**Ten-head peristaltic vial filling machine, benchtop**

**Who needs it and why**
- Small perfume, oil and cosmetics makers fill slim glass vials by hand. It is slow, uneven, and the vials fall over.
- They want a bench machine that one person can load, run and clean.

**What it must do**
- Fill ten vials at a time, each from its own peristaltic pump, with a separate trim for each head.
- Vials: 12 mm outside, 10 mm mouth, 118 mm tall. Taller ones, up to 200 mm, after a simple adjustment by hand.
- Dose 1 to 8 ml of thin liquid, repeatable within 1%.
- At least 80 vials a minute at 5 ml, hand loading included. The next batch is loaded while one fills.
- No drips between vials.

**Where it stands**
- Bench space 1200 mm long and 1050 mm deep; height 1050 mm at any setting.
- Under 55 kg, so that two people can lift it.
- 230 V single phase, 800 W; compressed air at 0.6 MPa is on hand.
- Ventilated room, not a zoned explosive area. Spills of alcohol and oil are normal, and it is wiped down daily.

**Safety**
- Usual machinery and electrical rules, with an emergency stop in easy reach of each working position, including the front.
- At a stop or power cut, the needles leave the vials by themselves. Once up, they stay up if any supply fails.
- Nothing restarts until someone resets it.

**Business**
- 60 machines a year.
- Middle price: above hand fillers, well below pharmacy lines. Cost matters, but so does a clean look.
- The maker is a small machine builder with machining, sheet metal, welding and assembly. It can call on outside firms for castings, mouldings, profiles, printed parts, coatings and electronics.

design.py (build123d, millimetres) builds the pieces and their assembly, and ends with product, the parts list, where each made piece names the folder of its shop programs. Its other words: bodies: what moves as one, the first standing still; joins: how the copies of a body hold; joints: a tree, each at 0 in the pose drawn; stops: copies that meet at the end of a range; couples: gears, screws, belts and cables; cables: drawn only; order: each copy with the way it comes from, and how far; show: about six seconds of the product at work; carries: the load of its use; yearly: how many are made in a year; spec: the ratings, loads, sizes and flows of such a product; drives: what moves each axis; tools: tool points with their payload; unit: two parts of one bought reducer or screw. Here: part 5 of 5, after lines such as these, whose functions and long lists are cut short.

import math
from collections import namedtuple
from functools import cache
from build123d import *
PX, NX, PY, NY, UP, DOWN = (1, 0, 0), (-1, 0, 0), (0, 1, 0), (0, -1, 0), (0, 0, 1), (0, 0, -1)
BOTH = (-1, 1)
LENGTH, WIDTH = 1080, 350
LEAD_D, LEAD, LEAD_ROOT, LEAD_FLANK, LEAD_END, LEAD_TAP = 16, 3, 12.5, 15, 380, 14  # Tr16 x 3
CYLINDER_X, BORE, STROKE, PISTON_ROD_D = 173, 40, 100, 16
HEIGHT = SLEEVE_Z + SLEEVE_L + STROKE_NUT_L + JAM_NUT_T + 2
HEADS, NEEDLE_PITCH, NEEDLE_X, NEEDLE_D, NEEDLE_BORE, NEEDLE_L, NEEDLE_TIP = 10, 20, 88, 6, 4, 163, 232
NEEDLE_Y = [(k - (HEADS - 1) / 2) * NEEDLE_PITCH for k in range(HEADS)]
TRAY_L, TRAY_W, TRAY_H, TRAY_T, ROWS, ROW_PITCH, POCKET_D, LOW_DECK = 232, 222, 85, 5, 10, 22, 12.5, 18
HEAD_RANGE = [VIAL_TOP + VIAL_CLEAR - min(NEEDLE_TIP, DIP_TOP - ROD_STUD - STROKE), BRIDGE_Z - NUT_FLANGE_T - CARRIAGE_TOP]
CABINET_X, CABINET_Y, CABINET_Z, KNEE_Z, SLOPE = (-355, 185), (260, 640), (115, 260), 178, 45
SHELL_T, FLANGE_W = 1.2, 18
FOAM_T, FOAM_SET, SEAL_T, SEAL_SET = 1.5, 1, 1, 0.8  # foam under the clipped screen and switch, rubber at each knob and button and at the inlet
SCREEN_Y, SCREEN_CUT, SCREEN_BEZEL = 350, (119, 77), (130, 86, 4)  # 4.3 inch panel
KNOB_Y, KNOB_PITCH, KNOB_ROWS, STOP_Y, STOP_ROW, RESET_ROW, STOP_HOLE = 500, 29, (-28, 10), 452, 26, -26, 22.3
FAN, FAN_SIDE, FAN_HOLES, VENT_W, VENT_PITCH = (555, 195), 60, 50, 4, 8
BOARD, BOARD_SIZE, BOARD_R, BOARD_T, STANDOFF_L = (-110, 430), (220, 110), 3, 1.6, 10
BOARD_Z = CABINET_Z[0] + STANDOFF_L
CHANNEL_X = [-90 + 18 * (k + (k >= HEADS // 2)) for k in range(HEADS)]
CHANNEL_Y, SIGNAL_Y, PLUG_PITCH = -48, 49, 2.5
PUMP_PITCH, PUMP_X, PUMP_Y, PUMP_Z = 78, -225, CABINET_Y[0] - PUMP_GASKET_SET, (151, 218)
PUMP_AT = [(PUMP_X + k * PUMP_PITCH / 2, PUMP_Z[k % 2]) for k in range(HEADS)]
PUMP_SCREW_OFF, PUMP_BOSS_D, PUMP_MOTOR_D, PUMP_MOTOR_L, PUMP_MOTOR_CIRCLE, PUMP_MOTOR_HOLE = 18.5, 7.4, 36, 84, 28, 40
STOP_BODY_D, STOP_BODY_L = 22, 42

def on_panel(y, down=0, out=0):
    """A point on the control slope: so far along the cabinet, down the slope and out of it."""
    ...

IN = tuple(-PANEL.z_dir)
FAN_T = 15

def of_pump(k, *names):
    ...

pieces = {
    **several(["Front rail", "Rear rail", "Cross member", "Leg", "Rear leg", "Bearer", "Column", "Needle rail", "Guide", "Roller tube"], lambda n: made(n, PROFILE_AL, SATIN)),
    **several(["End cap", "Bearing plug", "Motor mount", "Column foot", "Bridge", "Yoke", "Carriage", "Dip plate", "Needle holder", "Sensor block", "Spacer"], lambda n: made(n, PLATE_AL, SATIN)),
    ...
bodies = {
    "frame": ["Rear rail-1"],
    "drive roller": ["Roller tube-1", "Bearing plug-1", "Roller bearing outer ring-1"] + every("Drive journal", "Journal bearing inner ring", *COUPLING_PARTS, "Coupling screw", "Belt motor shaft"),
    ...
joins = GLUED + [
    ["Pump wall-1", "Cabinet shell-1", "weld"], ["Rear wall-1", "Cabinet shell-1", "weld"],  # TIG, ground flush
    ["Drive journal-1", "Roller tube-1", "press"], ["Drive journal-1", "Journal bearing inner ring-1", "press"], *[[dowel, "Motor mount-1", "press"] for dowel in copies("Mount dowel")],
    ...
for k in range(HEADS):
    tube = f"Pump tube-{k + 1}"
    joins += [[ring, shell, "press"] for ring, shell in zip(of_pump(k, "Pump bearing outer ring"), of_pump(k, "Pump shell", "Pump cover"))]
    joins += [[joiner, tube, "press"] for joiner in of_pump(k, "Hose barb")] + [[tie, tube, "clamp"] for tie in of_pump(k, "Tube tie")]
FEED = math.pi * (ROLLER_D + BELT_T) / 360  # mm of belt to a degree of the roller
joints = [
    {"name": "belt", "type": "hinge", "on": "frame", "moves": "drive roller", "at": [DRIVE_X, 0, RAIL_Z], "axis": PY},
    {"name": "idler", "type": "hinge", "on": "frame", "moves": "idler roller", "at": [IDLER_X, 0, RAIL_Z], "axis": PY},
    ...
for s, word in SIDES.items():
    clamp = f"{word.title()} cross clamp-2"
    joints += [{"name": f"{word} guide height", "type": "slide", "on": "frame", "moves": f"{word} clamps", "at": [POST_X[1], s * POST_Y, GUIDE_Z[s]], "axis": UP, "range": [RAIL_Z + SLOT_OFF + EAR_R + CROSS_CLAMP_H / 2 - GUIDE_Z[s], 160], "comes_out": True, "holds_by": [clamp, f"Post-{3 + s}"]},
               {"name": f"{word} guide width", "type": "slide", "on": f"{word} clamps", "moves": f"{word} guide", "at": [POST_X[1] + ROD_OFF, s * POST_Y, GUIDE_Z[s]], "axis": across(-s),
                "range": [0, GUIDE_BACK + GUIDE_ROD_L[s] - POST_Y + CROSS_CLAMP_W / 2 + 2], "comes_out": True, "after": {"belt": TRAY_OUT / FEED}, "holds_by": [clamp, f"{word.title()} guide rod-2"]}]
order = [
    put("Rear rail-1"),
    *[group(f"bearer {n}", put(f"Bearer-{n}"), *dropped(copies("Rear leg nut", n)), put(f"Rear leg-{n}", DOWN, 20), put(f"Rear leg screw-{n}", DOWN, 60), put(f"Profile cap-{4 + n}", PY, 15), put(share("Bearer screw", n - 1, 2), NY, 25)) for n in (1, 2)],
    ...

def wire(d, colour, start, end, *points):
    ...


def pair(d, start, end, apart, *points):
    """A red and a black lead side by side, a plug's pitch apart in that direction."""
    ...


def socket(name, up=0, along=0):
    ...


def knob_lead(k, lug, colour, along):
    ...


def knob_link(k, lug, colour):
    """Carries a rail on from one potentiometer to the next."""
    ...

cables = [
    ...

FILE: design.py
    wire(4, "grey", IN, DOWN, on_panel(SCREEN_Y, 0, -28), on_panel(SCREEN_Y + 5, 0, -45), (-200, 420, 190), socket("screen", 25), socket("screen")),
    wire(4, "grey", IN, DOWN, on_panel(STOP_Y, STOP_ROW, SEAL_SET - STOP_BODY_L), (-280, STOP_Y, 162), (-232, 447, 170), socket("panel stop", 25), socket("panel stop")),
    *pair(1.8, IN, DOWN, NY, on_panel(STOP_Y, RESET_ROW, SEAL_SET - STOP_BODY_L), (-225, 460, 182), socket("reset", 25), socket("reset")),
    *pair(1.5, NX, DOWN, NY, (CABINET_X[1] - SHELL_T - FAN_T, FAN[0] - 22, FAN[1] + 24), (100, 510, 215), (-180, 470, 200), socket("fan", 25), socket("fan")),
    *[knob_lead(k, 0, "yellow", k - (HEADS - 1) / 2) for k in range(HEADS)],
    *[lead for lug, colour in zip(BOTH, ("red", "black")) for lead in [knob_lead(0, lug, colour, lug * (HEADS + 1) / 2)] + [knob_link(k, lug, colour) for k in range(HEADS - 1)]],
    *[lead for (x, z), u in zip(PUMP_AT, CHANNEL_X) for lead in pair(1.8, PY, DOWN, PX, (x, PUMP_Y + PUMP_MOTOR_L, z), ((x + BOARD[0] + u) / 2, 366, max(z - 15, 168)),
                                                                     (BOARD[0] + u, BOARD[1] + CHANNEL_Y, 146), (BOARD[0] + u, BOARD[1] + CHANNEL_Y, BOARD_Z + BOARD_T))],
]

PUMP_JOINTS = [f"pump {k + 1}" for k in range(HEADS)]
RAISED = 45  # the needles then stop 10 above the liquid


def feed(mm, seconds):
    return {"move": {"belt": mm / FEED}, "seconds": seconds}


DOSE_TURNS = 3.5  # 5 ml at 1.45 ml a turn, into vials that hold 9
FILL = [{"move": {"needle dip": STROKE}, "seconds": 0.7}, {"move": {pump: DOSE_TURNS * 360 for pump in PUMP_JOINTS}, "seconds": 1.4, "steady": True}, {"move": {"needle dip": 0}, "seconds": 0.7}]


product = {
    "name": "Ten-head peristaltic vial filling machine",
    "yearly": 60,
    "pieces": pieces,
    "bodies": bodies,
    "joins": joins,
    "joints": joints,
    "stops": [{"joint": "head height", "at": HEAD_RANGE[0], "between": ["Stop collar-1", "Lead nut-1"]}, {"joint": "head height", "at": HEAD_RANGE[1], "between": ["Carriage-1", "Lead nut-1"]},
              {"joint": "needle dip", "at": 0, "between": ["Piston rod-1", "Upper cylinder cap-1"]}, {"joint": "needle dip", "at": STROKE, "between": ["Piston rod-1", "Lower cylinder cap-1"]}],
    "couples": [{"follows": "idler", "drive": "belt", "between": ["Roller tube-2", "Roller tube-1"], "belt": "Belt-1"},
                {"follows": "tray feed", "drive": "belt", "ratio": FEED, "between": ["Tray floor-1", "Roller tube-1"], "belt": "Belt-1"},
                {"follows": "head height", "drive": "handwheel", "ratio": LEAD / 360, "between": ["Lead nut-1", "Lead screw-1"], "unit": True}],
    "drives": [{"joint": "belt", "by": ["Belt motor-1", "Belt motor shaft-1"], "rated": 4, "peak": 7, "speed": 360},
               {"joint": "needle dip", "by": ["Cylinder barrel-1", "Piston rod-1"], "rated": 300, "peak": 315, "speed": 150},  # downward; it lifts with 158 N
               *[{"joint": pump, "by": of_pump(k, "Pump motor", "Pump motor shaft"), "rated": 0.25, "peak": 0.8, "speed": 2700} for k, pump in enumerate(PUMP_JOINTS)]],
    "tools": [{"on": "Needle-1", "at": [NEEDLE_X, NEEDLE_Y[0], NEEDLE_TIP], "payload_kg": 0.3}],
    "carries": [{"on": ["Tray floor-1"], "newtons": 20}],
    "cables": cables,
    "order": order,
    "show": [{"move": {"handwheel": RAISED * 360 / LEAD, "belt": -5 * ROW_PITCH / FEED}, "seconds": 1.2}, feed(0, 0.9), *FILL, feed(ROWS * ROW_PITCH, 1.6)],
    "spec": {"grams": 48000, "size": [LENGTH, None, HEIGHT], "volts": 230, "watts": 800,
             "flows": [{"of": "water", "bar": 1, "in": [NEEDLE_X, NEEDLE_Y[0], NEEDLE_TIP + NEEDLE_L - 2], "out": [NEEDLE_X, NEEDLE_Y[0], NEEDLE_TIP + 2], "bore": NEEDLE_BORE - 0.5}]},
}
